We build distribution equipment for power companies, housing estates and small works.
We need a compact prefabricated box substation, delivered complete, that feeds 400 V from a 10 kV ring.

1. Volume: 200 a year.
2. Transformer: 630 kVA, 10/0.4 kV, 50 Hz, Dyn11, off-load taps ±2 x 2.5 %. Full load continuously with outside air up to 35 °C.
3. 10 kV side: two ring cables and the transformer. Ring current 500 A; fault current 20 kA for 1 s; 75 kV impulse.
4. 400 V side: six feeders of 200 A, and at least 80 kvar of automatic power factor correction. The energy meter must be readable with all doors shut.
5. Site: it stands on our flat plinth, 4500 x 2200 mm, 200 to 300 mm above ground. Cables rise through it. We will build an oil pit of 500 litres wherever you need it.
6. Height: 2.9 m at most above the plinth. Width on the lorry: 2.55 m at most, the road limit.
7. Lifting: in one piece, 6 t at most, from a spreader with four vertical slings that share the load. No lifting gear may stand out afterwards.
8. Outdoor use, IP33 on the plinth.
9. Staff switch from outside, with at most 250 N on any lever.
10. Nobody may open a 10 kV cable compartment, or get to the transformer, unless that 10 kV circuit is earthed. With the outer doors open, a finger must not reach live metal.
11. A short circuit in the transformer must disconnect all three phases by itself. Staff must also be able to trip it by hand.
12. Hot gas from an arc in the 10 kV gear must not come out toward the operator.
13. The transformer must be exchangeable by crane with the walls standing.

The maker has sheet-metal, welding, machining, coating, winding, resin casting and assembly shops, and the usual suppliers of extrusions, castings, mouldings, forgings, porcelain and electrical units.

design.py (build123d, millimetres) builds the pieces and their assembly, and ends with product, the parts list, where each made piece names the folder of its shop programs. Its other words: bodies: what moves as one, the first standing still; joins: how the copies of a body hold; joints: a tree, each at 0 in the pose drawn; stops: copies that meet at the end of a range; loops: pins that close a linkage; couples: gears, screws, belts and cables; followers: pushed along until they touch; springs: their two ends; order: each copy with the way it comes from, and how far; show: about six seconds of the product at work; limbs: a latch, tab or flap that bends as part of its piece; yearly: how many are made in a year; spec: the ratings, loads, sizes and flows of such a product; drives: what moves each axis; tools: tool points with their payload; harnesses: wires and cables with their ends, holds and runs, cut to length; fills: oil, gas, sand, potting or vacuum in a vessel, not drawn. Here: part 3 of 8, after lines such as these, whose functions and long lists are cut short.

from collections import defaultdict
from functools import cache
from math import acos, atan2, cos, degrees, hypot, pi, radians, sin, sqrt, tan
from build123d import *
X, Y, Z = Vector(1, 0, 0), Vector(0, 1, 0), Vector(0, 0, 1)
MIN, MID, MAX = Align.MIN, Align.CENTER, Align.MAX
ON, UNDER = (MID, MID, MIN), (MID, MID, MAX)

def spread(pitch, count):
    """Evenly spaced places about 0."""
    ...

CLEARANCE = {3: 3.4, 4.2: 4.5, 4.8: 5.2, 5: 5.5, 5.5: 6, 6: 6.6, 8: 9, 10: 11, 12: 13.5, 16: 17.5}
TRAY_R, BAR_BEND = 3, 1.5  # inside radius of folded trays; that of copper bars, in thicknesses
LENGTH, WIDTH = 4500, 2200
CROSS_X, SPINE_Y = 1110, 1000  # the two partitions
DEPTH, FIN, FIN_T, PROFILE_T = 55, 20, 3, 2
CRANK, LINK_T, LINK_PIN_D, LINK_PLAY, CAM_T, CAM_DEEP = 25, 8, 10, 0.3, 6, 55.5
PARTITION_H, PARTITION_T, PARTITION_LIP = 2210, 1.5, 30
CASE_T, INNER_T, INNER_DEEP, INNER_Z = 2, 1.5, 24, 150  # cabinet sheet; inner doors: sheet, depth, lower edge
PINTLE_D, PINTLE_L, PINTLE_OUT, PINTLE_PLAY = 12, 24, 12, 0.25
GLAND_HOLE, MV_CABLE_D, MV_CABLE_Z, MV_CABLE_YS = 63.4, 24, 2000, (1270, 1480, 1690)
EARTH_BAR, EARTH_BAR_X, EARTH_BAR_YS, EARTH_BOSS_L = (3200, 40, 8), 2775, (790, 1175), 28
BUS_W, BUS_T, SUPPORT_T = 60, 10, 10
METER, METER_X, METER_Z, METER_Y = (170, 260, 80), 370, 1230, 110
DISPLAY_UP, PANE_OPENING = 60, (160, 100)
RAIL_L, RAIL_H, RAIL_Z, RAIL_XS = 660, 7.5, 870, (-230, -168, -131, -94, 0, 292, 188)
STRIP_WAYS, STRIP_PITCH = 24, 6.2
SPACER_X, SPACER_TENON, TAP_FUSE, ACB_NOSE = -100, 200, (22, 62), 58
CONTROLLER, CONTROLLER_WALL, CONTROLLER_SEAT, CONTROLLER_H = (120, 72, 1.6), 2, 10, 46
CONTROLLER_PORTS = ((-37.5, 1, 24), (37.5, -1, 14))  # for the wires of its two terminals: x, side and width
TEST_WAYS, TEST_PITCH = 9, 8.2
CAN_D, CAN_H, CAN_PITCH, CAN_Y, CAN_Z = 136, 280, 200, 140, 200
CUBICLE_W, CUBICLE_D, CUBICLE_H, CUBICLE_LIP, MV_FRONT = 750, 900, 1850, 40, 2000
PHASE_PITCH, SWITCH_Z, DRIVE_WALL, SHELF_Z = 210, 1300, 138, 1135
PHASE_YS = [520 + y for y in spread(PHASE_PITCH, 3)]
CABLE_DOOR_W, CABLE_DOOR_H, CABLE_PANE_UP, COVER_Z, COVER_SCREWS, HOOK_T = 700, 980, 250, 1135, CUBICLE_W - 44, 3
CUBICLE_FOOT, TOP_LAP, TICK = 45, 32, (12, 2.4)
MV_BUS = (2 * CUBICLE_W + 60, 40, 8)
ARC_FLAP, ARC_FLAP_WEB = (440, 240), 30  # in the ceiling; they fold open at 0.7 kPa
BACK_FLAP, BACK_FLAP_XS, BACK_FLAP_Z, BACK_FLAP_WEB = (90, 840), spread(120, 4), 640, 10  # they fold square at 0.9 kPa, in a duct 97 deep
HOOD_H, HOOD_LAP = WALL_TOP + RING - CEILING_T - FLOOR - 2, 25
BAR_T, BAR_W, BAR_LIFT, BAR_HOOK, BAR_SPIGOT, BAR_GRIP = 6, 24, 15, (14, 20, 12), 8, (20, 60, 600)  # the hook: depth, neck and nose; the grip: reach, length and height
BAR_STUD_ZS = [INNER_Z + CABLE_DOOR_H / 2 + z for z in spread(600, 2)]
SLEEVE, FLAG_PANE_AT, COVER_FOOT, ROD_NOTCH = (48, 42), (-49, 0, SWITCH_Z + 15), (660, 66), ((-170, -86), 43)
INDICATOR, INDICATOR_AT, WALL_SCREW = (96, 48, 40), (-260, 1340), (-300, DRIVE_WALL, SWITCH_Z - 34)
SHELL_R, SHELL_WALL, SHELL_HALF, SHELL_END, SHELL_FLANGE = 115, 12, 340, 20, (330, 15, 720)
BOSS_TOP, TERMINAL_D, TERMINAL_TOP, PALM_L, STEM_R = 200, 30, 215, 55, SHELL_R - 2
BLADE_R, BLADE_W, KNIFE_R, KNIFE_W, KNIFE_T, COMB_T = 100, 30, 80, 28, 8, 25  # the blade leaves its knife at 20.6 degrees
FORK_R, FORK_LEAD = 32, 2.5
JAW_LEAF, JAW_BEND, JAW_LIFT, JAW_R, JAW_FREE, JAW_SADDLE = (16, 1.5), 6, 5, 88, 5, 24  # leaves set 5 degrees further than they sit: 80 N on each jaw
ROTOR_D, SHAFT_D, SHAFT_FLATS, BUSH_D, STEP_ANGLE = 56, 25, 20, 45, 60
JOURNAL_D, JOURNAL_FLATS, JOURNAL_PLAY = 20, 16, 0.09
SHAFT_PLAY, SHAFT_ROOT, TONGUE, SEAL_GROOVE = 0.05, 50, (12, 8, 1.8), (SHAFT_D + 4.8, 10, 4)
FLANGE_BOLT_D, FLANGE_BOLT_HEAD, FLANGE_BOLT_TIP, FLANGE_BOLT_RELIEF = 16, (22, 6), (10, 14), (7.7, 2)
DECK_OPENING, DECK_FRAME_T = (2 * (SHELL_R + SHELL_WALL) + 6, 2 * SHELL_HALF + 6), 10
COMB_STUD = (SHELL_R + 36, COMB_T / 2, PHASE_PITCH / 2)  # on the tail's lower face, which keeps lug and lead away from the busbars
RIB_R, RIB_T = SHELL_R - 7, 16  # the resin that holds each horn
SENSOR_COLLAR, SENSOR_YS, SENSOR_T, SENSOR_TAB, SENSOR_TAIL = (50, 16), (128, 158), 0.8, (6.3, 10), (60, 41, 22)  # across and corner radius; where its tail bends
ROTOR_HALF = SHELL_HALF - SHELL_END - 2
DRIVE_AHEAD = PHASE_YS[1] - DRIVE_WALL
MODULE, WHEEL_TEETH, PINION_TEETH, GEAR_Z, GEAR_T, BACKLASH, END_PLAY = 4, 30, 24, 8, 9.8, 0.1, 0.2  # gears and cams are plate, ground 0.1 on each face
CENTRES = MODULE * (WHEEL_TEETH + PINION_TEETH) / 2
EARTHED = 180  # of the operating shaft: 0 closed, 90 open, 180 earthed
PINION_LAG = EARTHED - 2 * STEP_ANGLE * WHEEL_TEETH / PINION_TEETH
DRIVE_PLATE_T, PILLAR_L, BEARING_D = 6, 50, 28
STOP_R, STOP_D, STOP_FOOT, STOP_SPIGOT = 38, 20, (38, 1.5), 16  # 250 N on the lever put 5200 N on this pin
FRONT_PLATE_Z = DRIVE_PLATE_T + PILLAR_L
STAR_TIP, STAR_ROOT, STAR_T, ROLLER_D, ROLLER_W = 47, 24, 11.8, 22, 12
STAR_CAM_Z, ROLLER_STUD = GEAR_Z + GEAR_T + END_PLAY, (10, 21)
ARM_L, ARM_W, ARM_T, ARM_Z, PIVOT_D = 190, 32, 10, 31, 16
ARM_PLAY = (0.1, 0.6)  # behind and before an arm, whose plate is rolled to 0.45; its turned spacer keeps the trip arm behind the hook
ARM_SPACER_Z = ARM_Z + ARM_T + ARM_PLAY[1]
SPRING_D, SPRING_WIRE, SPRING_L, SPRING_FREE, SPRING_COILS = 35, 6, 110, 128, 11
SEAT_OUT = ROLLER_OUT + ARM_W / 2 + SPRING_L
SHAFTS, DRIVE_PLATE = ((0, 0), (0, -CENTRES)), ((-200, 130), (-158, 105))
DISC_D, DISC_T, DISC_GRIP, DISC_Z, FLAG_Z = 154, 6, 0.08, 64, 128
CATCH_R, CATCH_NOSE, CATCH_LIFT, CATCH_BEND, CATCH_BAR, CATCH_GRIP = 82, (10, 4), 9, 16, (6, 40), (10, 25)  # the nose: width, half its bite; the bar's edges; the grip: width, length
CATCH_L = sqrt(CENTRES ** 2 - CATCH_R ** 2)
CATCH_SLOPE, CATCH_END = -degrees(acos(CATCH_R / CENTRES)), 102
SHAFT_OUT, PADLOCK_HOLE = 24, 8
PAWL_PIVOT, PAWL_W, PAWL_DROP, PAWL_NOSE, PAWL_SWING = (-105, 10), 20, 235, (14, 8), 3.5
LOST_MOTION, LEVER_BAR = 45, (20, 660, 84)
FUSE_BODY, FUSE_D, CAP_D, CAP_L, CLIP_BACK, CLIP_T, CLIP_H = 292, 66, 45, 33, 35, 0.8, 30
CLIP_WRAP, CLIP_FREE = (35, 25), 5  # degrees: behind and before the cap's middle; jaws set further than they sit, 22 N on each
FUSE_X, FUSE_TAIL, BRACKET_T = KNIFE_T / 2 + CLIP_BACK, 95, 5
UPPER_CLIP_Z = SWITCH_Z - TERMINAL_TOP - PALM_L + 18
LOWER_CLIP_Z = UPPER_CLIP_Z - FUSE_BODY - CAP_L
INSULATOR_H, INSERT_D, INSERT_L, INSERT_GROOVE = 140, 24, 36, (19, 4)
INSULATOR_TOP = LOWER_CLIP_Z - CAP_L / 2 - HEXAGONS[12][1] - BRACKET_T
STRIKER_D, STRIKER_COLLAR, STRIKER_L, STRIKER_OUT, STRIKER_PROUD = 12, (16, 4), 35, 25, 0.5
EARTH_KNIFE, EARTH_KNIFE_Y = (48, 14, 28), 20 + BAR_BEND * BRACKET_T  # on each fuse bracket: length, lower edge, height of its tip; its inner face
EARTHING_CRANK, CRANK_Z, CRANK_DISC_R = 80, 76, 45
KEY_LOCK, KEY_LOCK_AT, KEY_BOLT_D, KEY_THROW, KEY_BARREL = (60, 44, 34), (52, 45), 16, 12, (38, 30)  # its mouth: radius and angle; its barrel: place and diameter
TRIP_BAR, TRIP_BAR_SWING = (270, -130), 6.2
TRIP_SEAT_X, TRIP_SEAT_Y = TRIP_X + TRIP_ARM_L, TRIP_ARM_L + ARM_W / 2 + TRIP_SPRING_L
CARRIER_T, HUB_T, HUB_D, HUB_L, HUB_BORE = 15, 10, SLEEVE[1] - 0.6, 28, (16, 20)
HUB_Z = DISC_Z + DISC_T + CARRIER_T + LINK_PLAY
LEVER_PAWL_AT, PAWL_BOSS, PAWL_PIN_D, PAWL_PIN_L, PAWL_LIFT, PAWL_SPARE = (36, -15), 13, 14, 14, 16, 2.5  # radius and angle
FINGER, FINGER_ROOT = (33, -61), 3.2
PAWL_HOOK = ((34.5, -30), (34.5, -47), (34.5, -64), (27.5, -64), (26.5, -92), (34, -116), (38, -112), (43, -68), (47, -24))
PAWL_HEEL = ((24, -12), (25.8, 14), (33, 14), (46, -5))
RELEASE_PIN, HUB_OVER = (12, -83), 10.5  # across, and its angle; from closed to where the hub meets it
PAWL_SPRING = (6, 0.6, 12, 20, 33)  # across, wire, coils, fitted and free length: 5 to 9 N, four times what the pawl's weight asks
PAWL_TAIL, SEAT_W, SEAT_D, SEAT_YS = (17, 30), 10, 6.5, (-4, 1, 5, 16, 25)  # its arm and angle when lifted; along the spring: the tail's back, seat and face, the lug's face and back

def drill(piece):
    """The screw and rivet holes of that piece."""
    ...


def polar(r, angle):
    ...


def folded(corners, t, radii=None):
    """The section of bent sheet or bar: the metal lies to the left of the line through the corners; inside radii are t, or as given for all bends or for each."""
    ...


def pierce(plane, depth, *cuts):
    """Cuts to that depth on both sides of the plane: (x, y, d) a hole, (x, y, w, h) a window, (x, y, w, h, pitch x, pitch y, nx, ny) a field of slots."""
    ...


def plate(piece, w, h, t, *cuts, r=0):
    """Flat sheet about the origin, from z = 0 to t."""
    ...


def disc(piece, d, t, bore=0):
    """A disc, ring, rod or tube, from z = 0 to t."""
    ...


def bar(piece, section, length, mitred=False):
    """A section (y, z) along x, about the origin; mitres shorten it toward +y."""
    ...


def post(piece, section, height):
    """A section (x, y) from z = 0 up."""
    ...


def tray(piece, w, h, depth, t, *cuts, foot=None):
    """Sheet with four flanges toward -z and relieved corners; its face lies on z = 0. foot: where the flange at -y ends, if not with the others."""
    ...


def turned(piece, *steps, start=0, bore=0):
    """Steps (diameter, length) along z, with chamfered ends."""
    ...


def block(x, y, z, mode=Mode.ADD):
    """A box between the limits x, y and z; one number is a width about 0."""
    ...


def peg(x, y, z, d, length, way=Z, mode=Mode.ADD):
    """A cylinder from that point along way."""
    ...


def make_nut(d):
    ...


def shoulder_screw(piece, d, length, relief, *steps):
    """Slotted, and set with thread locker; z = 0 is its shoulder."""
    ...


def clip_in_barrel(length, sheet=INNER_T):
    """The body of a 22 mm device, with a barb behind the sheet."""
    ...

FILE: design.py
def make_current_transformer():
    """About its window, for a bar 60 x 10."""
    with BuildPart() as part:
        Box(45, 86, 126)
        fillet(part.edges().filter_by(Axis.X).group_by(Axis.Z)[-1], 20)
        block(90, 50, (-67, -63))
        block(45, BUS_T + 2, BUS_W + 2, Mode.SUBTRACT)
        drill("Current transformer")
    return part.part


def make_tap_fuse():
    """A holder that screws into the bar's edge, with a cap over its cartridge."""
    d, h = TAP_FUSE
    return turned("Tap fuse", (6, 10), (d, h - 14), (d - 4, 14), start=-10)


def make_energy_meter():
    w, h, d = METER
    with BuildPart() as part:
        Box(w, h, d, align=ON)
        fillet(part.edges().filter_by(Axis.Z), 10)
        block(w, (-h / 2, 65 - h / 2), (d - 20, d), Mode.SUBTRACT)
        block(110, (DISPLAY_UP - 25, DISPLAY_UP + 25), (d - 2, d), Mode.SUBTRACT)
        block(30, h + 44, (0, 4))
        drill("Energy meter")
    return part.part


def panel_instrument(size, cutout):
    with BuildPart() as part:
        Box(size, size, 6, align=ON)
        block(size - 20, size - 40, (5, 6), Mode.SUBTRACT)
        Box(cutout - 0.6, cutout - 0.6, 55, align=UNDER)
        with BuildSketch(Plane.XZ), Locations((0, -INNER_T)):
            Trapezoid(cutout + 1.2, 6, 80, rotation=180, align=(MID, MIN))
        extrude(amount=10, both=True)
    return part.part


def make_panel_meter():
    return panel_instrument(96, 92)


def make_power_factor_controller():
    return panel_instrument(144, 138)


def make_pilot_lamp():
    with BuildPart() as part:
        clip_in_barrel(40)
        peg(0, 0, 4, 24, 8)
        fillet(part.edges().sort_by(Axis.Z)[-1], 5)
    return part.part


def make_din_rail():
    """IEC 60715 hat rail, 35 x 7.5."""
    top = RAIL_H - 1
    with BuildPart() as part:
        add(bar("DIN rail", folded([(-17.5, top), (-13.5, top), (-13.5, 0), (13.5, 0), (13.5, top), (17.5, top)], 1, [0.5] * 4), RAIL_L))
        with BuildSketch(), GridLocations(25, 0, 25, 1):
            SlotOverall(15, 5.3)
        extrude(amount=1, mode=Mode.SUBTRACT)
    return part.part


def din_foot(w):
    """For an IEC 60715 rail; z = 0 is the front of the rail's lips."""
    block(w, 35.3, (-1.2, 0), Mode.SUBTRACT)
    block(w, 33, (-5, 0), Mode.SUBTRACT)


def rail_device(w, h, shoulder, nose, poles):
    with BuildPart() as part:
        block(w, h, (-5, shoulder))
        block(w, 45, (shoulder, nose))
        din_foot(w)
        with Locations((0, 0, shoulder)), GridLocations(w / poles, (h + 45) / 2, poles, 2):
            Cylinder(min(3.5, w / poles / 3), 8, align=UNDER, mode=Mode.SUBTRACT)
    return part.part


def make_auxiliary_breaker():
    return rail_device(36, 88, 44, 68, 2)


def make_voltage_breaker():
    return rail_device(54, 88, 44, 68, 3)


def make_step_breaker():
    return rail_device(54, 88, 44, 68, 3)


def make_capacitor_contactor():
    return rail_device(75, 125, 95, 140, 3)


def make_terminal_strip():
    return rail_device(STRIP_WAYS * STRIP_PITCH, 60, 38, 42, STRIP_WAYS)


def make_test_block():
    """Three ways a phase, with slide links and shorting bridges: before the energy meter, between it and the door's instruments, and the earthed return."""
    return rail_device(TEST_WAYS * TEST_PITCH, 72, 42, 52, TEST_WAYS)


def make_capacitor():
    with BuildPart() as part:
        peg(0, 0, 0, CAN_D, CAN_H)
        fillet(part.edges().filter_by(GeomType.CIRCLE), 4)
        block(55, 40, (CAN_H, CAN_H + 35))
        peg(0, 0, 0, 12, 16, -Z)
    return part.part


def make_fan_controller_board():
    return plate("Fan controller board", *CONTROLLER)


def make_room_sensor():
    """Its probe reaches through the partition into the transformer room."""
    with BuildPart() as part:
        clip_in_barrel(12)
        block(30, 30, (2, 24))
        peg(0, 0, 0, 6, 100, -Z)
    return part.part


def make_board_carrier():
    """The base of a closed housing, with a DIN foot; the board lies on a ledge between its four walls."""
    w, h, t = CONTROLLER
    with BuildPart() as part:
        block(w + 2 * CONTROLLER_WALL, h + 2 * CONTROLLER_WALL, (-5, CONTROLLER_SEAT + t))
        din_foot(w + 2 * CONTROLLER_WALL)
        block(w + 0.2, h + 0.2, (CONTROLLER_SEAT, CONTROLLER_H), Mode.SUBTRACT)
        with BuildSketch(Plane.YZ), Locations((0, 3)):  # barbs for the cover
            Trapezoid(h + 2 * CONTROLLER_WALL + 1.2, 3, 78, align=(MID, MIN))
        extrude(amount=8, both=True)
        block(w - 3, h - 3, (3, CONTROLLER_SEAT), Mode.SUBTRACT)
    return part.part


def make_board_cover():
    """Clear, so that the lamps show. It snaps over the carrier and holds the board down by its corners; only the wires pass its ports."""
    w, h, t = CONTROLLER
    rim = CONTROLLER_SEAT + t
    with BuildPart() as part:
        block(w + 2 * CONTROLLER_WALL + 3, h + 2 * CONTROLLER_WALL + 3, (0, CONTROLLER_H))
        block(w + 2 * CONTROLLER_WALL + 0.1, h + 2 * CONTROLLER_WALL + 0.1, (0, CONTROLLER_H - CONTROLLER_WALL), Mode.SUBTRACT)
        with Locations((0, 0, rim)), GridLocations(w + 1, h + 1, 2, 2):
            Box(4, 4, CONTROLLER_H - rim, align=ON)
        block(17, 2 * h, (2.9, 6.5), Mode.SUBTRACT)
        for x, side, wide in CONTROLLER_PORTS:
            block((x - wide / 2, x + wide / 2), (0, side * h), (0, rim + 9), Mode.SUBTRACT)
    return part.part


# ---------------------------------------------------------------- MV cubicles

def cubicle_side(piece, hand, *windows):
    """The outer face lies on x = 0, with flanges toward hand; the earth bar passes under a notch."""
    corners = [(hand * CUBICLE_LIP, CUBICLE_D), (0, CUBICLE_D), (0, 0), (hand * CUBICLE_LIP, 0)]
    with BuildPart() as part:
        add(post(piece, folded(corners[::hand], CASE_T), CUBICLE_H))
        pierce(Plane.YZ, CASE_T, (MV_FRONT - EARTH_BAR_YS[1], 0, EARTH_BAR[1] + 4, 2 * EARTH_BAR[2] + 4), *windows)
        if hand > 0:  # slots for the hooks of the locking bar
            (_, neck, nose), x = BAR_HOOK, (CUBICLE_W - CABLE_DOOR_W) / 2 - LINK_PLAY
            for z in BAR_STUD_ZS:
                block((x - BAR_T - 1.5, x + 1.5), (0, CASE_T), (z + nose / 2 - 1, z + nose / 2 + neck + BAR_LIFT + 2), Mode.SUBTRACT)
    return part.part


BUS_WINDOW = (PHASE_YS[1], SWITCH_Z + TERMINAL_TOP, 2 * PHASE_PITCH + 300, 280)


def make_cubicle_left_side():
    return cubicle_side("Cubicle left side", 1, BUS_WINDOW)


def make_cubicle_right_side():
    return cubicle_side("Cubicle right side", -1, BUS_WINDOW)


def make_cubicle_outlet_side():
    """A slit joins the cable holes, so that no steel closes round one phase."""
    z = INSULATOR_TOP + 15
    return cubicle_side("Cubicle outlet side", -1, *((y, z, GLAND_HOLE) for y in PHASE_YS), (PHASE_YS[1], z, 2 * PHASE_PITCH, 3))


def arc_flap(x, y):
    """The slits of a flap that hangs on two webs at its lower edge."""
    w, h = ARC_FLAP
    return (x, y, 2, h, w - 2, 0, 2, 1), (x, y + h / 2 - 1, w, 2), (x, y - h / 2 + 1, w - 2 * ARC_FLAP_WEB, 2)


def make_cubicle_back():
    """Stands on its foot; the top slides in under its upper flange. Its flaps vent an arc in the cable chamber to the rear; they hang by one side, and leave the duct free upward."""
    top, (w, h) = CUBICLE_H + 2 * INNER_T, BACK_FLAP
    with BuildPart() as part:
        add(bar("Cubicle back", folded([(CUBICLE_FOOT, INNER_T), (INNER_T, INNER_T), (INNER_T, top), (-TOP_LAP, top)], INNER_T), CUBICLE_W - 10))
        for x in BACK_FLAP_XS:
            pierce(Plane.XZ, INNER_T, (x, BACK_FLAP_Z, w, 2, 0, h - 2, 1, 2), (x + w / 2 - 1, BACK_FLAP_Z, 2, h), (x - w / 2 + 1, BACK_FLAP_Z, 2, h - 4 - 2 * BACK_FLAP_WEB))
    return part.part


def make_cubicle_top():
    """A flap over the busbars hangs on narrow webs, and vents an arc upward. The front rises as a baffle, which leans on the roof ring and keeps the gas from the doorway."""
    half, high, ring = CUBICLE_D / 2 - CASE_T, HOOD_H - CUBICLE_H - 6, MV_FRONT + DEPTH - WIDTH - CUBICLE_D / 2
    with BuildPart() as part:
        add(bar("Cubicle top", folded([(ring + 3, high), (-half, high), (-half, 0), (half, 0)], INNER_T), CUBICLE_W))
        pierce(Plane.XY, INNER_T, (0, 100, 2, 245, 500, 250, 2, 2), (0, 353, 245, 2, 250, 0, 2, 1))
    return part.part


def make_hood_end():
    """Closes the gas duct behind and over the cubicles, and the busbars' window, at each end of their row: x to the rear, y up."""
    (y, z, w, h), back, top = BUS_WINDOW, MV_FRONT - SPINE_Y - 3, CUBICLE_H - HOOD_LAP
    front, low = y - w / 2 - HOOD_LAP, z - h / 2 - HOOD_LAP
    with BuildPart() as part:
        with BuildSketch():
            Polygon((0, top), (front, top), (front, low), (CUBICLE_D - HOOD_LAP, low), (CUBICLE_D - HOOD_LAP, 15), (back, 15), (back, PARTITION_H - 6),
                    (back - PARTITION_LIP, PARTITION_H - 6), (back - PARTITION_LIP, HOOD_H), (0, HOOD_H), align=None)
        extrude(amount=INNER_T)
    return part.part


def make_cubicle_plinth():
    return bar("Cubicle plinth", folded([(0, INNER_Z + 10), (0, 0), (CUBICLE_FOOT, 0)], CASE_T), CUBICLE_W - 10)


def make_switch_deck():
    length = CUBICLE_D - DRIVE_WALL - 3 * CASE_T
    opening = (0, PHASE_YS[1] - DRIVE_WALL - CASE_T - length / 2, *DECK_OPENING)
    return tray("Switch deck", CUBICLE_W - 2 * CASE_T, length, 30, CASE_T, opening)


def make_deck_frame():
    """Stiffens the deck round its opening, and is tapped for the switch."""
    return plate("Deck frame", SHELL_FLANGE[0], SHELL_FLANGE[2], DECK_FRAME_T, (0, 0, *DECK_OPENING), r=8)


def drive_wall(piece, left, *shafts):
    """Back and floor of the mechanism chamber; the interlock disc, its pawl and the feeder's earthing rod dip through the floor."""
    back = DRIVE_WALL + CASE_T
    with BuildPart() as part:
        corners = [(2 * CASE_T, SHELF_Z - 25), (2 * CASE_T, SHELF_Z), (back, SHELF_Z), (back, CUBICLE_H), (back - TOP_LAP, CUBICLE_H)]
        add(bar(piece, folded(corners, CASE_T), CUBICLE_W - 10))
        pierce(Plane.XZ.offset(-DRIVE_WALL), 2 * CASE_T, *((x, SWITCH_Z + y, SHAFT_D + 5) for x, y in shafts))
        block((left, DISC_D / 2), (0, DRIVE_WALL - DISC_Z + 4), (SHELF_Z - 25, SHELF_Z + 25), Mode.SUBTRACT)
    return part.part


def make_drive_wall():
    return drive_wall("Drive wall", -122, SHAFTS[0])


def make_feeder_drive_wall():
    return drive_wall("Feeder drive wall", -185, SHAFTS[0], TRIP_BAR)


def drive_cover(piece, x, up, *size, notch=None):
    """Ticks beside the flag's window and the lever's hole mark closed, open and earthed. The catch's grip rests on the lower end of its slot.
    Its foot lies on the floor of the mechanism chamber, and shuts the cut there up to the interlock disc."""
    y, low, high = SWITCH_Z - (COVER_Z + CUBICLE_H) / 2, CATCH_BAR[0], CATCH_BAR[0] + CATCH_GRIP[0]
    sides = CATCH_END - LINK_T - 2, CATCH_END + 3
    with BuildPart() as part:
        add(plate(piece, CUBICLE_W - 10, CUBICLE_H - COVER_Z, CASE_T, (x, y + up, *size), r=4))
        (wide, deep), foot = COVER_FOOT, y - SWITCH_Z + SHELF_Z + CASE_T
        block(wide + 2 * CASE_T, (foot - CASE_T, foot + 3 * CASE_T), (0, CASE_T), Mode.SUBTRACT)
        extrude(Plane.YZ * folded([(foot + 10, CASE_T), (foot, CASE_T), (foot, -deep)], CASE_T), wide / 2, both=True)
        if notch:
            block(notch[0], (foot, foot + CASE_T), (-deep, -notch[1]), Mode.SUBTRACT)
        with BuildSketch():
            for middle, d, step in ((y, 60, -STEP_ANGLE), (y - CENTRES, 42, EARTHED / 2)):
                with Locations((0, middle)):
                    Circle(d / 2)
                    with PolarLocations(d / 2 + TICK[0], 3, 90, 3 * step):
                        SlotOverall(*TICK)
            with Locations(spun(CATCH_SLOPE, 0, y)):
                Polygon(*((side, low) for side in sides), *(Vector(side, high).rotate(Axis.Z, CATCH_LIFT) for side in sides[::-1]), align=None)
        extrude(amount=CASE_T, mode=Mode.SUBTRACT)
    return part.part


def make_drive_cover():
    return drive_cover("Drive cover", INDICATOR_AT[0], INDICATOR_AT[1] - SWITCH_Z, INDICATOR[0] - 4, INDICATOR[1] - 3)


def make_feeder_drive_cover():
    return drive_cover("Feeder drive cover", *polar(KEY_LOCK_AT[0] + KEY_BARREL[0], KEY_LOCK_AT[1]), KEY_BARREL[1] + 3, notch=ROD_NOTCH)


def make_lever_sleeve():
    """Leads the lever in, and shuts its hole off from the mechanism chamber: it ends 1 before the interlock disc."""
    return disc("Lever sleeve", SLEEVE[0], DRIVE_WALL - DISC_Z - DISC_T - 1, SLEEVE[1])


def make_hub_sleeve():
    """The feeder's lever hub turns in it, and its end keeps that hub on the shaft."""
    return disc("Hub sleeve", SLEEVE[0], DRIVE_WALL - HUB_Z - HUB_T - 0.7, SLEEVE[1])


def make_voltage_indicator():
    """A lamp and a test socket for each phase; it clips into a cut-out of 92 x 45 (IEC 61554)."""
    w, h, deep = INDICATOR
    with BuildPart() as part:
        Box(w, h, 5, align=ON)
        Box(w - 4.6, h - 3.6, deep, align=UNDER)
        for x in spread(26, 3):
            peg(x, 9, 5, 10, 3)
            peg(x, -11, 5, 4, 15, -Z, Mode.SUBTRACT)
        with BuildSketch(Plane.XZ), Locations((0, -CASE_T)):
            Trapezoid(w - 2.8, 6, 80, rotation=180, align=(MID, MIN))
        extrude(amount=10, both=True)
    return part.part


def make_cable_door():
    return tray("Cable door", CABLE_DOOR_W, CABLE_DOOR_H, INNER_DEEP, INNER_T, (0, CABLE_PANE_UP, *PANE_OPENING))


def make_locking_bar():
    """Slides on the cable door's free edge. Its hooks ride up on their slopes as the door shuts, and drop behind the cubicle's flange."""
    (deep, neck, nose), (reach, long, high), behind = BAR_HOOK, BAR_GRIP, CASE_T + 0.5
    with BuildPart() as part:
        with BuildSketch(Plane.YZ):
            with Locations((-1, sum(BAR_STUD_ZS) / 2)):
                RectangleRounded(BAR_W, BAR_STUD_ZS[1] - BAR_STUD_ZS[0] + 110, 3, align=(MAX, MID))
            with Locations((-1, high)):
                RectangleRounded(BAR_W + reach, long, 5, align=(MAX, MID))
            with Locations(*((0, z + nose / 2) for z in BAR_STUD_ZS)):
                Polygon((-2, 0), (behind, 0), (behind, -nose), (behind + 4, -nose), (behind + deep, 2), (behind + deep, neck), (-2, neck), align=None)
            with Locations(*((-PINTLE_OUT, z - BAR_LIFT / 2) for z in BAR_STUD_ZS)):
                SlotOverall(BAR_LIFT + LINK_PIN_D, LINK_PIN_D + LINK_PLAY, rotation=90, mode=Mode.SUBTRACT)
        extrude(amount=BAR_T)
    return part.part


def make_bar_stud():
    return turned("Bar stud", (BAR_SPIGOT, 3), (LINK_PIN_D, BAR_T + 2 * LINK_PLAY), (18, 3), start=-3)


def make_cubicle_pane():
    return plate("Cubicle pane", PANE_OPENING[0] + 30, PANE_OPENING[1] + 30, 4, r=5)


def make_interlock_hook():
    """From the inside of the cable door to behind the interlock disc; the ramp of its finger pushes the pawl aside as the door shuts."""
    door, lip, z = INNER_T - INNER_DEEP - 1, DRIVE_WALL - DISC_Z + 1, INNER_Z + CABLE_DOOR_H - 35
    edge = PAWL_PIVOT[0] + PAWL_W / 2
    with BuildPart() as part:
        add(bar("Interlock hook", folded([(lip, SHELF_Z - 5), (lip, z), (door, z), (door, z - 50)], HOOK_T, 5), 40))
        with BuildSketch(Plane.XY.offset(z - HOOK_T)):
            Polygon((edge, -10), (0, -10), (0, 30), (edge + 36, 30), (edge + 36, lip + 45), (edge + 32, lip + 45), (edge, lip + 5), align=None)
        extrude(amount=HOOK_T)
    return part.part


def make_mv_busbar():
    with BuildPart() as part:
        with BuildSketch():
            SlotOverall(*MV_BUS[:2])
        extrude(amount=MV_BUS[2])
        drill("MV busbar")
    return part.part


# ---------------------------------------------------------------- load switch

def terminal_stem():
    """Along y, with its knife toward the shaft."""
    peg(0, STEM_R, 0, TERMINAL_D, TERMINAL_TOP - STEM_R, Y)
    block(KNIFE_W, (KNIFE_R, SHELL_R), KNIFE_T)


def make_busbar_terminal():
    with BuildPart() as part:
        terminal_stem()
        drill("Busbar terminal")
    return part.part


def make_cable_terminal():
    """Its palm takes an M12 lug or a fuse clip."""
    with BuildPart() as part:
        terminal_stem()
        block(KNIFE_T, (TERMINAL_TOP, TERMINAL_TOP + PALM_L), TERMINAL_D - 2)
        peg(-KNIFE_T, SWITCH_Z - UPPER_CLIP_Z, 0, CLEARANCE[12], 2 * KNIFE_T, X, Mode.SUBTRACT)
    return part.part


def horn_sector(inside, outside, t, start):
    """From that far beside the terminal's axis round to where the blade stands when earthed."""
    with BuildPart() as part:
        with BuildSketch():
            Circle(outside)
            Circle(inside, mode=Mode.SUBTRACT)
        extrude(amount=t / 2, both=True)
        split(bisect_by=Plane((-start, 0, 0), z_dir=-X))
        split(bisect_by=Plane(polar(-KNIFE_W / 2, STEP_ANGLE), z_dir=polar(1, STEP_ANGLE)))
    return part.part


def make_earthing_horn():
    """Carries the cable terminal on to the earthed blade: 245 mm2."""
    return horn_sector(hypot(KNIFE_R, KNIFE_W / 2), SHELL_R - 3, KNIFE_T, KNIFE_W / 2)


@cache
def make_earth_comb():
    """Three earth knives of 200 mm2 on a spine of 250, along x from the shaft; its tail leaves through the shell."""
    with BuildPart() as part:
        block((BLADE_R + 3, STEM_R), COMB_T, 2 * PHASE_PITCH + KNIFE_T)
        for z in spread(PHASE_PITCH, 3):
            block((KNIFE_R, BLADE_R + 3), COMB_T, (z - KNIFE_T / 2, z + KNIFE_T / 2))
        block((STEM_R, COMB_STUD[0] + 15), COMB_T, (COMB_STUD[2] - 15, COMB_STUD[2] + 15))
        fillet(part.edges().filter_by(Axis.Y).sort_by_distance((STEM_R, 0, COMB_STUD[2]))[:2], 3)  # the torch leaves round corners
        peg(*COMB_STUD, 12, COMB_T, -Y, Mode.SUBTRACT)
    return part.part

def shell_half(sheds):
    """A half of the gas-tight shell, above y = 0, with a bushing for each pole."""
    with BuildPart() as part:
        Cylinder(SHELL_R + SHELL_WALL, 2 * SHELL_HALF)
        fillet(part.edges().filter_by(GeomType.CIRCLE), 15)
        split(bisect_by=Plane.ZX)
        block(SHELL_FLANGE[0], (0, SHELL_FLANGE[1]), SHELL_FLANGE[2])
        for z in spread(PHASE_PITCH, 3):
            with BuildSketch(Plane.XY.offset(z)):
                ribs = [point for y in sheds for point in ((32, y - 5), (58, y - 2), (58, y + 2), (32, y + 7))]
                Polygon((0, BLADE_R), (48, BLADE_R), (44, 135), *([(32, 140), *ribs] if sheds else []), (30, BOSS_TOP), (0, BOSS_TOP), align=None)
            revolve(axis=Axis((0, 0, z), Y))
            peg(0, 0, z, TERMINAL_D, BOSS_TOP, Y, Mode.SUBTRACT)
        Cylinder(SHELL_R, 2 * (SHELL_HALF - SHELL_END), mode=Mode.SUBTRACT)
        peg(0, 0, 0, BUSH_D, SHELL_FLANGE[2], mode=Mode.SUBTRACT)
        peg(0, 0, 0, 30.3, ROTOR_HALF + 12.3, -Z, Mode.SUBTRACT)
    return part.part


def make_sense_screen():
    """A collar 10 off the cable terminal's stem: 12 pF, or 21 microamperes at 10 kV. Its tail runs inside the shell's wall, and leaves the flange as a 6.3 tab."""
    (across, r), (low, high), (w, out) = SENSOR_COLLAR, SENSOR_YS, SENSOR_TAB
    half, wall, y = across / 2, SHELL_R + SHELL_WALL / 2, (SHELL_FLANGE[1] - SENSOR_T) / 2
    with BuildPart() as part:
        collar = folded([(-half, 1), (-half, half), (half, half), (half, -half), (-half, -half), (-half, -1)], SENSOR_T, r)
        extrude(Plane.XZ.offset(-low) * collar, high - low, dir=Y)
        tail = [(half, low + 5), (half, sqrt(wall ** 2 - half ** 2)), *(polar(wall, angle) for angle in SENSOR_TAIL), (wall, y), (SHELL_FLANGE[0] / 2 + out, y)]
        extrude(folded(tail, SENSOR_T, 2), w / 2, both=True)
    return part.part


def make_upper_shell():
    """Resin fills the lee of the earth comb, as a ledge over its spine and a web over each knife, so that the core draws straight out of the open face."""
    with BuildPart() as part:
        add(shell_half((155, 182)))
        for root, length, zs in ((BLADE_R + 3, 2 * PHASE_PITCH + KNIFE_T, [0]), (KNIFE_R, KNIFE_T, spread(PHASE_PITCH, 3))):
            upper, lower, wall = (Vector(x, y).rotate(Axis.Z, 90 + STEP_ANGLE) for x, y in ((root, -COMB_T / 2), (root, COMB_T / 2), (SHELL_R + SHELL_WALL, COMB_T / 2)))
            with BuildSketch(*(Plane.XY.offset(z) for z in zs)):
                Polygon(wall, lower, upper, (upper.X, SHELL_R), (wall.X, SHELL_R), align=None)
                Circle(SHELL_R + 1, mode=Mode.INTERSECT)
            extrude(amount=length / 2, both=True)
        add(spun(90 + STEP_ANGLE) * make_earth_comb(), mode=Mode.SUBTRACT)
        drill("Upper shell")
    return part.part


def lower_shell(piece, *inserts):
    """A rib holds the back of each horn, so that no gap lies behind it and the core draws straight out of the open face."""
    with BuildPart() as part:
        add(shell_half(()))
        with Locations(*((0, 0, z) for z in spread(PHASE_PITCH, 3))):
            add(horn_sector(RIB_R, SHELL_R + 1, RIB_T, 0))
            for insert in (make_cable_terminal(), make_earthing_horn(), *inserts):
                add(insert, mode=Mode.SUBTRACT)
        drill(piece)
    return part.part


def make_lower_shell():
    return lower_shell("Lower shell", make_sense_screen())


def make_feeder_lower_shell():
    """From the same mould, without sense screens."""
    return lower_shell("Feeder lower shell")


def make_blade():
    """Forked at both ends, with lead-ins, to grip the knives."""
    half, flare = BLADE_W / 2, FORK_LEAD * tan(radians(30))
    with BuildPart() as part:
        Box(BLADE_W, 2 * BLADE_R - 2, 2 * KNIFE_T)
        with BuildSketch(Plane.YZ), GridLocations(2 * BLADE_R, 0, 2, 1):
            SlotOverall(2 * (BLADE_R - FORK_R), KNIFE_T)
        extrude(amount=half, both=True, mode=Mode.SUBTRACT)
        for side in (-1, 1):
            with BuildSketch(Plane(side * half * X, x_dir=Y, z_dir=-side * X)), GridLocations(2 * BLADE_R, 0, 2, 1):
                SlotOverall(2 * (BLADE_R - FORK_R + flare), KNIFE_T + 2 * flare)
            extrude(amount=FORK_LEAD, taper=30, mode=Mode.SUBTRACT)
    return part.part


@cache
def make_blade_spring():
    """A saddle on the blade's edge, with a leaf that presses on each of the four jaws."""
    w, t = JAW_LEAF
    side = KNIFE_T + JAW_LIFT
    with BuildPart() as part:
        extrude(Plane.YZ * folded([(-JAW_R, KNIFE_T), (-FORK_R, side), (FORK_R, side), (JAW_R, KNIFE_T)], t, JAW_BEND), w / 2, both=True)
        mirror(about=Plane.XY)
        extrude(Plane.XZ * folded([(0, side), (BLADE_W / 2, side), (BLADE_W / 2, -side), (0, -side)], t, JAW_BEND), JAW_SADDLE / 2, both=True)
    return part.part


def double_d(play=0, d=SHAFT_D, flats=SHAFT_FLATS):
    """The section on which gears, cam, disc and flag are keyed."""
    with BuildSketch() as section:
        Circle((d + play) / 2)
        Rectangle(flats + play, 2 * d, mode=Mode.INTERSECT)
    return section.sketch


def keyed(d=SHAFT_D, flats=SHAFT_FLATS, grip=0):
    """A journal with two flats; with grip, the hole of what is pressed onto it."""
    return double_d(-grip, d - JOURNAL_PLAY, flats - SHAFT_PLAY)


def make_rotor():
    with BuildPart() as part:
        Cylinder(ROTOR_D / 2, 2 * ROTOR_HALF)
        with Locations(*((0, 0, z + dz) for z in spread(PHASE_PITCH, 3) for dz in (-60, 60))):
            Cylinder(45, 8)
        peg(0, 0, -ROTOR_HALF, 30, 12, -Z)
        with Locations(*((0, 0, z) for z in spread(PHASE_PITCH, 3))):
            Box(BLADE_W, ROTOR_D, 2 * KNIFE_T, mode=Mode.SUBTRACT)
            add(make_blade_spring(), mode=Mode.SUBTRACT)
        extrude(Plane.XY.offset(ROTOR_HALF - SHAFT_ROOT) * keyed(), SHAFT_ROOT, mode=Mode.SUBTRACT)
    return part.part


def make_main_shaft():
    """Its root is cast into the rotor. Both journals are round; the flats carry gear wheel and crank, the tongue the flag."""
    start, shoulder = ROTOR_HALF - DRIVE_AHEAD, FRONT_PLATE_Z - END_PLAY
    with BuildPart() as part:
        extrude(Plane.XY.offset(start - SHAFT_ROOT) * keyed(), shoulder - start + SHAFT_ROOT)
        peg(0, 0, start, SHAFT_D - JOURNAL_PLAY, GEAR_Z - start)
        peg(0, 0, shoulder, JOURNAL_D - JOURNAL_PLAY, CRANK_Z - shoulder)
        extrude(Plane.XY.offset(CRANK_Z) * keyed(JOURNAL_D, JOURNAL_FLATS), FLAG_Z - CRANK_Z)
        extrude(Plane.XY.offset(FLAG_Z) * double_d(-SHAFT_PLAY, *TONGUE[:2]), TONGUE[2])
        drill("Main shaft")
    return part.part


def make_shaft_bush():
    d, z, wide = SEAL_GROOVE
    with BuildPart() as part:
        add(turned("Shaft bush", (BUSH_D - SHAFT_PLAY, SHELL_END + 2), bore=SHAFT_D))
        peg(0, 0, z, d, wide, mode=Mode.SUBTRACT)
    return part.part


def make_flange_bolt():
    """Its shoulder, at z = 0, seats on the deck, so that the resin flanges bear none of its pull."""
    flats, high = FLANGE_BOLT_HEAD
    with BuildPart() as part:
        with BuildSketch(Plane.XY.offset(2 * SHELL_FLANGE[1])):
            RegularPolygon(flats / 2, 6, major_radius=False)
        extrude(amount=high)
        Cylinder(FLANGE_BOLT_D / 2, 2 * SHELL_FLANGE[1], align=ON)
        peg(0, 0, 0, *FLANGE_BOLT_RELIEF, -Z)
        peg(0, 0, -FLANGE_BOLT_RELIEF[1], *FLANGE_BOLT_TIP, -Z)
        chamfer(part.edges().sort_by(Axis.Z)[0], 0.5)
    return part.part


def make_gas_valve():
    return turned("Gas valve", (11.9, SHELL_END - 2), (22, 10), (14, 12), start=2 - SHELL_END)


def make_shaft_seal():
    with BuildPart() as part:
        Torus(SHAFT_D / 2 + 1.5, 1.5)
    return part.part


# ---------------------------------------------------------------- switch mechanism

def drive_plate(piece, shafts, trip=False):
    """With mortises for the spring seats; the feeder's has a wing for its fuse trip."""
    with BuildPart() as part:
        with BuildSketch() as outline:
            (left, right), (foot, head) = DRIVE_PLATE
            with Locations((left, foot)):
                Rectangle(right - left, head - foot, align=MIN)
            if trip:
                right, top = TRIP_BAR[0] + 30, TRIP_SEAT_Y + 45
                Polygon((0, foot), (right, foot), (right, 0), (TRIP_SEAT_X + 30, top), (TRIP_SEAT_X - 30, top), (0, head), align=None)
            fillet(outline.vertices(), 10)
        extrude(amount=DRIVE_PLATE_T)
        pierce(Plane.XY, DRIVE_PLATE_T, *((*shaft, BEARING_D) for shaft in shafts), (-SEAT_OUT - 15, -CENTRES, 20.2, 8.2))
        if trip:
            pierce(Plane.XY, DRIVE_PLATE_T, (TRIP_SEAT_X, TRIP_SEAT_Y + 15, 8.2, 20.2))
        drill(piece)
    return part.part


def make_drive_back_plate():
    return drive_plate("Drive back plate", SHAFTS)


def make_drive_front_plate():
    return drive_plate("Drive front plate", SHAFTS)


def make_feeder_back_plate():
    return drive_plate("Feeder back plate", (*SHAFTS, TRIP_BAR), trip=True)


def make_feeder_front_plate():
    return drive_plate("Feeder front plate", SHAFTS, trip=True)


def plain_bearing(piece, bore):
    """The bore as it is once pressed in."""
    return turned(piece, (BEARING_D + 0.04, DRIVE_PLATE_T), (35, 1.5), bore=bore)


def make_plain_bearing():
    return plain_bearing("Plain bearing", SHAFT_D)


def make_small_plain_bearing():
    return plain_bearing("Small plain bearing", JOURNAL_D)


def make_pillar():
    """Plug-welded into the back plate; one is the roller arm's pivot."""
    shoulder = ARM_Z - DRIVE_PLATE_T - ARM_PLAY[0]
    return turned("Pillar", (10 - SHAFT_PLAY, DRIVE_PLATE_T - 2), (22, shoulder), (PIVOT_D - SHAFT_PLAY, PILLAR_L - shoulder), start=2 - DRIVE_PLATE_T)


def spur_gear(teeth):
    """Involute teeth, 20 degrees; the first points along x."""
    pitch = MODULE * teeth / 2
    base, root, tip = pitch * cos(radians(20)), pitch - 1.25 * MODULE, pitch + MODULE

    def half(r):
        pressure = acos(min(base / r, 1))
        return degrees((pi * MODULE / 2 - BACKLASH) / (2 * pitch) + tan(radians(20)) - radians(20) - tan(pressure) + pressure)

    radii, step = [base + (tip - base) * f for f in (0, 0.1, 0.3, 0.6, 1)], 360 / teeth
    with BuildSketch() as outline:
        with BuildLine():
            for turn in (k * step for k in range(teeth)):
                for side in (-1, 1):
                    Line(polar(root, turn + side * half(base)), polar(base, turn + side * half(base)))
                    Spline(*(polar(r, turn + side * half(r)) for r in radii))
                CenterArc((0, 0), tip, turn - half(tip), 2 * half(tip))
                CenterArc((0, 0), root, turn + half(base), step - 2 * half(base))
        make_face()
        fillet(outline.vertices().filter_by(lambda v: hypot(v.X, v.Y) < root + 0.01), min(1.9, 0.85 * (base - root)))
    return outline.sketch


def make_gear_wheel():
    """The ends of its slot meet the stop pin when closed and when earthed."""
    with BuildPart() as part:
        extrude(spur_gear(WHEEL_TEETH), GEAR_T, dir=Z)
        with BuildSketch() as cuts:
            add(double_d())
            with BuildLine(mode=Mode.PRIVATE):
                path = CenterArc((0, 0), STOP_R, 90, 2 * STEP_ANGLE)
            SlotArc(path, STOP_D + LINK_PLAY)
        extrude(cuts.sketch, GEAR_T, dir=Z, mode=Mode.SUBTRACT)
    return part.part


def make_pinion():
    """Its bore lets the shaft turn ahead of it."""
    with BuildPart() as part:
        extrude(spur_gear(PINION_TEETH), GEAR_T, dir=Z)
        for turn in (0, PINION_LAG):
            extrude(spun(turn) * double_d(), GEAR_T, mode=Mode.SUBTRACT)
    return part.part


def make_star_cam():
    """Its notches hold closed, open and earthed; past each tip the spring throws the rotor on."""
    with BuildPart() as part:
        with BuildSketch() as outline:
            Polygon(*(polar(STAR_TIP if k % 2 else STAR_ROOT, k * EARTHED / 4) for k in range(8)), align=None)
            fillet(outline.vertices(), 4)
            add(double_d(), mode=Mode.SUBTRACT)
        extrude(amount=STAR_T)
    return part.part


def make_cam_spacer():
    return disc("Cam spacer", 32, FRONT_PLATE_Z - GEAR_Z - GEAR_T - END_PLAY, SHAFT_D + 1)


def make_arm_spacer():
    return disc("Arm spacer", 22, FRONT_PLATE_Z - ARM_SPACER_Z, PIVOT_D + 1)


def make_stop_pin():
    """Plug-welded into the back plate."""
    return turned("Stop pin", (STOP_SPIGOT - SHAFT_PLAY, DRIVE_PLATE_T - 2), STOP_FOOT, (STOP_D, 9), start=2 - DRIVE_PLATE_T)


def make_roller_arm():
    """From its pivot along x; the tongue centres the spring."""
    with BuildPart() as part:
        with BuildSketch():
            with Locations((ARM_L / 2 + 4, 0)):
                RectangleRounded(ARM_L + 44, ARM_W, 8)
            with Locations((ARM_L, -ARM_W / 2)):
                Trapezoid(20, 12, 75, rotation=180, align=(MID, MIN))
        extrude(amount=ARM_T)
        pierce(Plane.XY, ARM_T, (0, 0, PIVOT_D), (ARM_L, 0, ROLLER_STUD[0]))
    return part.part


def make_cam_roller():
    """The plain shank of its stud sits in the arm's reamed hole, and the thread is cut flush with the nut; the ring runs on needles"""
    d, length = ROLLER_STUD
    return turned("Cam roller", (ROLLER_D, ROLLER_W), (15, 0.6), (d - 0.02, ARM_T + 1), (d, length - ARM_T - 1), start=-ROLLER_W - 0.6)


def make_cam_roller_nut():
    """With its washer."""
    with BuildPart() as part:
        Cylinder(10, 2, align=ON)
        Hole(CLEARANCE[10] / 2)
        with Locations((0, 0, 2)):
            add(make_nut(10))
    return part.part


def make_switch_spring():
    return disc("Switch spring", SPRING_D, SPRING_L, SPRING_D - 2 * SPRING_WIRE)


def make_spring_seat():
    """Tenoned into both plates, with lead-ins."""
    with BuildPart() as part:
        with BuildSketch():
            Rectangle(PILLAR_L, 30, align=(MID, MIN))
            with Locations((0, 15)):
                RectangleRounded(PILLAR_L + 2 * DRIVE_PLATE_T, 20, 2)
            with Locations((ARM_Z + ARM_T / 2 - DRIVE_PLATE_T - PILLAR_L / 2, 0)):
                Trapezoid(20, 12, 75, rotation=180, align=(MID, MIN))
        extrude(amount=4, both=True)
    return part.part


def operating_shaft(piece, end, spigot=0):
    """Pinion and star cam go on from behind, up to the collar; both journals are round."""
    collar = STAR_CAM_Z + STAR_T
    with BuildPart() as part:
        peg(0, 0, END_PLAY, JOURNAL_D - JOURNAL_PLAY, GEAR_Z - END_PLAY)
        extrude(Plane.XY.offset(GEAR_Z) * keyed(), end - GEAR_Z)
        peg(0, 0, collar, SHAFT_D - JOURNAL_PLAY, DISC_Z - collar)
        peg(0, 0, collar, 32, FRONT_PLATE_Z - END_PLAY - collar)
        if spigot:
            peg(0, 0, end, HUB_BORE[0] - JOURNAL_PLAY, spigot)
        drill(piece)
    return part.part


def make_operating_shaft():
    """The lever goes on the outer flats, unless a padlock hangs in their hole."""
    return operating_shaft("Operating shaft", DRIVE_WALL + SHAFT_OUT)


def make_feeder_operating_shaft():
    """The lever hub turns on its spigot."""
    return operating_shaft("Feeder operating shaft", HUB_Z - LINK_PLAY, HUB_BORE[1] - 2)


def make_pawl_carrier():
    """A lug beside the pawl seats its spring."""
    (r, angle), (arm, slope), (*_, face, back) = LEVER_PAWL_AT, PAWL_TAIL, SEAT_YS
    ear = spun(slope, *polar(r, angle)) * Pos(arm + SEAT_W / 2, back)
    with BuildPart() as part:
        with BuildSketch() as outline:
            Circle(SLEEVE[0] / 2)
            with Locations(spun(angle) * Pos(r / 2, 0)):
                SlotCenterToCenter(r, 2 * PAWL_BOSS)
            with Locations(ear):
                Rectangle(r, back, align=MAX)
            fillet(outline.vertices().filter_by(lambda v: abs(hypot(v.X, v.Y) - SLEEVE[0] / 2) < 0.01), 8)
            add(keyed(grip=DISC_GRIP), mode=Mode.SUBTRACT)
        extrude(amount=CARRIER_T)
        with Locations(ear):
            Box(SEAT_W, back - face, CARRIER_T + HUB_T, align=(MAX, MAX, MIN))
        drill("Pawl carrier")
    return part.part


def make_pawl_spring():
    d, wire, _, length, _ = PAWL_SPRING
    return disc("Pawl spring", d, length, d - 2 * wire)


def make_lever_pawl():
    """About the shaft, with its hook down; the finger's pull (2.2 kN) draws it in. Its heel meets the hub just past the full lift."""
    (arm, angle), (back, _, face, *_) = PAWL_TAIL, SEAT_YS
    tail = spun(angle - PAWL_LIFT, *polar(*LEVER_PAWL_AT))
    with BuildPart() as part:
        with BuildSketch():
            Polygon(*(polar(*point) for point in PAWL_HOOK), align=None)
            Polygon(*(polar(*point) for point in PAWL_HEEL[::-1]), align=None)
            with Locations(polar(*LEVER_PAWL_AT)):
                Circle(PAWL_BOSS)
            with Locations(tail * Pos(0, back)):
                Rectangle(arm + SEAT_W / 2, face - back, align=MIN)
            with Locations(tail):
                Circle((PAWL_PIN_D + LINK_PLAY) / 2, mode=Mode.SUBTRACT)
        extrude(amount=HUB_T)
        drill("Lever pawl")
    return part.part


def make_pawl_pin():
    return shoulder_screw("Pawl pin", 10, PAWL_PIN_L, FLANGE_BOLT_RELIEF, (PAWL_PIN_D, HUB_T + 2 * LINK_PLAY), (20, 4))


def make_lever_hub():
    """The lever goes on its flats, unless a padlock hangs in their hole. One side of its finger is hollowed to the pawl's boss."""
    (r, face), (d, deep) = FINGER, HUB_BORE
    with BuildPart() as part:
        with BuildSketch():
            Polygon((0, 0), polar(2 * r, face), polar(2 * r, LEVER_PAWL_AT[1] - 14), align=None)
            Circle(r, mode=Mode.INTERSECT)
            with Locations(polar(*LEVER_PAWL_AT)):
                Circle(PAWL_BOSS, mode=Mode.SUBTRACT)
        extrude(amount=HUB_T, dir=Z)
        peg(0, 0, 0, HUB_D, HUB_T)
        fillet(part.edges().filter_by(Axis.Z).filter_by(lambda edge: edge.center().Y < -1).sort_by_distance((0, 0, 0))[:2], FINGER_ROOT)
        peg(0, 0, 0, HUB_D, HUB_L)
        extrude(keyed(), DRIVE_WALL + SHAFT_OUT - HUB_Z, dir=Z)
        peg(0, 0, 0, d, deep, mode=Mode.SUBTRACT)
        drill("Lever hub")
    return part.part


def make_release_pin():
    return disc("Release pin", RELEASE_PIN[0], DRIVE_WALL - HUB_Z - 0.7)


def make_interlock_disc():
    """Its notches face the cable door's hook and the pawl only when the switch is earthed; its lug passes the catch at open."""
    with BuildPart() as part:
        with BuildSketch():
            Circle(DISC_D / 2)
            Rectangle(CATCH_R + CATCH_NOSE[1], CATCH_NOSE[0], rotation=CATCH_SLOPE, align=(MIN, MID))
            add(keyed(grip=DISC_GRIP), mode=Mode.SUBTRACT)
            with Locations((0, DISC_D / 2)):
                Rectangle(56, 46, mode=Mode.SUBTRACT)
            with Locations((DISC_D / 2, 0)):
                Rectangle(2 * PAWL_NOSE[1], PAWL_NOSE[0] + 5, mode=Mode.SUBTRACT)
            with PolarLocations(48, 4, 165, 200):
                Circle(15, mode=Mode.SUBTRACT)
        extrude(amount=DISC_T)
    return part.part


def make_open_catch():
    """Hangs on the main shaft, along x, so that the lug's blow from either side runs through its eye. Its grip stands out of the cover, and the shoulder behind keeps it in place."""
    (low, high), (w, bite), shoulder = CATCH_BAR, CATCH_NOSE, DRIVE_WALL - DISC_Z - LINK_PLAY
    with BuildPart() as part:
        with BuildSketch() as outline:
            Circle(18)
            Polygon((0, low), (CATCH_L, low), (CATCH_L, high), (CATCH_L - 25, high), (0, 18), align=None)
            with Locations((CATCH_L, -bite)):
                Rectangle(w, high, align=(MID, MIN))
            fillet(outline.vertices().filter_by_position(Axis.Y, low - 0.1, low + 0.1), 1)
        extrude(amount=LINK_T)
        leg = folded([(CATCH_L - 10, 0), (CATCH_END, 0), (CATCH_END, shoulder + CATCH_GRIP[1])], LINK_T, CATCH_BEND)
        extrude(Plane.XZ.offset(-low) * leg, high - low, dir=Y)
        block((CATCH_L, CATCH_END), (low + CATCH_GRIP[0], high), (shoulder, shoulder + CATCH_GRIP[1]), Mode.SUBTRACT)
        Hole((JOURNAL_D + END_PLAY) / 2)
    return part.part


def make_door_pawl():
    """Hangs from its pivot. Its weight swings the nose into the interlock disc, unless the shut cable door holds the tail aside."""
    reach = -PAWL_PIVOT[0] - DISC_D / 2 - 1
    with BuildPart() as part:
        with BuildSketch() as outline:
            with Locations((0, PAWL_W / 2)):
                Rectangle(PAWL_W, PAWL_DROP + PAWL_W / 2, align=(MID, MAX))
                Rectangle(110, PAWL_W, align=MAX)
            with Locations((-110, PAWL_W / 2)):
                Rectangle(60, 70, align=(MIN, MAX))
            with Locations((0, -CENTRES - PAWL_PIVOT[1])):
                Rectangle(reach, PAWL_NOSE[0], align=(MIN, MID))
            fillet(outline.vertices(), 2)
            Circle(14)
            Circle((LINK_PIN_D + LINK_PLAY) / 2, mode=Mode.SUBTRACT)
        extrude(amount=LINK_T)
    return part.part


def make_position_flag():
    """The slots lie as the blades do."""
    with BuildPart() as part:
        Cylinder(35, 2, align=ON)
        extrude(double_d(0, *TONGUE[:2]), 2, mode=Mode.SUBTRACT)
        pierce(Plane.XY, 2, (0, 0, 6, 18, 0, 40, 1, 2))
    return part.part


def make_lever_socket():
    """Its bore leaves the shaft 45 degrees of play, so that the spring runs ahead of the hand."""
    with BuildPart() as part:
        add(turned("Lever socket", (38, 100)))
        for turn in (0, -LOST_MOTION):
            extrude(spun(turn) * double_d(0.3), 100, mode=Mode.SUBTRACT)
        peg(-19, 0, LEVER_BAR[2], LEVER_BAR[0], 38, X, Mode.SUBTRACT)
    return part.part


def make_lever_bar():
    return disc("Lever bar", *LEVER_BAR[:2])


# ---------------------------------------------------------------- fuses

def make_fuse_shelf():
    return tray("Fuse shelf", CUBICLE_W - 2 * CASE_T, 2 * PHASE_PITCH + 120, 30, CASE_T)


def make_post_insulator():
    with BuildPart() as part:
        with BuildSketch(Plane.XZ):
            sheds = [point for z in spread(26, 4) for point in ((26, z - 7), (42, z - 2), (42, z + 2), (26, z + 7))]
            Polygon((0, -INSULATOR_H / 2), (32, -INSULATOR_H / 2), *sheds, (28, INSULATOR_H / 2), (0, INSULATOR_H / 2), align=None)
        revolve(axis=Axis.Z)
        with Locations(*(Plane(way * (INSULATOR_H / 2), x_dir=X, z_dir=way) for way in (Z, -Z))):
            add(insert_blank(), mode=Mode.SUBTRACT)
    return part.part


def insert_blank():
    """The hexagon holds it against turning, the groove against pulling."""
    with BuildPart() as part:
        with BuildSketch():
            RegularPolygon(INSERT_D / 2, 6, major_radius=False)
        extrude(amount=-INSERT_L)
        with BuildSketch(Plane.XY.offset(2 * INSERT_GROOVE[1] - INSERT_L)):
            Circle(INSERT_D)
            Circle(INSERT_GROOVE[0] / 2, mode=Mode.SUBTRACT)
        extrude(amount=INSERT_GROOVE[1], mode=Mode.SUBTRACT)
    return part.part


def make_insulator_insert():
    with BuildPart() as part:
        add(insert_blank())
        Hole(6, INSERT_L - 7)
    return part.part


def make_fuse_bracket():
    """From the top of its insulator: a leg for the clip, a tail for the cable's M12 lug, and a knife whose slope leads into the earthing fork."""
    back, top, (length, low, tip) = -CLIP_BACK - BRACKET_T, LOWER_CLIP_Z - INSULATOR_TOP + CLIP_H / 2, EARTH_KNIFE
    with BuildPart() as part:
        extrude(Plane.XZ * folded([(back, top), (back, 0), (FUSE_TAIL + 20, 0)], BRACKET_T, BAR_BEND * BRACKET_T), 20, both=True)
        extrude(Plane.XY.offset(low) * folded([(back - length, EARTH_KNIFE_Y), (back, EARTH_KNIFE_Y), (back, 0)], BRACKET_T, BAR_BEND * BRACKET_T), top - low, dir=Z)
        with BuildSketch(Plane.XZ):
            Polygon((back - length, tip), (back - 18, top), (back - length, top), align=None)
        extrude(amount=2 * EARTH_KNIFE_Y, both=True, mode=Mode.SUBTRACT)
        drill("Fuse bracket")
    return part.part


def make_fuse_clip():
    """For a cap of 45, IEC 60282-1; about the fuse's axis, open toward +x."""
    grip = CAP_D / 2 - 0.2
    root, lip = ((grip - x * sin(radians(wrap))) / cos(radians(wrap)) for x, wrap in zip((20, 13), CLIP_WRAP))
    apex = polar(grip / cos(radians(sum(CLIP_WRAP) / 2)), 90 + (CLIP_WRAP[0] - CLIP_WRAP[1]) / 2)
    jaw = [(CLIP_T - CLIP_BACK, root), (-20, root), apex, (13, lip), (22, lip + 6)]
    with BuildPart() as part:
        section = folded([*((x, -y) for x, y in jaw[::-1]), *jaw], CLIP_T, [2, grip, 2, 2, 2, 2, grip, 2])
        extrude(section, CLIP_H / 2, both=True)
        peg(-CLIP_BACK, 0, 0, CLEARANCE[12], CLIP_T, X, Mode.SUBTRACT)
    return part.part


def make_mv_fuse():
    """The striker lies in its upper cap."""
    foot = FUSE_BODY + 2 * CAP_L + STRIKER_PROUD - STRIKER_L
    with BuildPart() as part:
        add(turned("MV fuse", (CAP_D, CAP_L), (FUSE_D, FUSE_BODY), (CAP_D, CAP_L)))
        peg(0, 0, foot, STRIKER_D + 0.1, STRIKER_L, mode=Mode.SUBTRACT)
        peg(0, 0, foot, STRIKER_COLLAR[0] + 0.1, STRIKER_COLLAR[1] + STRIKER_OUT, mode=Mode.SUBTRACT)
    return part.part


def make_fuse_striker():
    return turned("Fuse striker", STRIKER_COLLAR, (STRIKER_D, STRIKER_L - STRIKER_COLLAR[1]), start=-STRIKER_L)
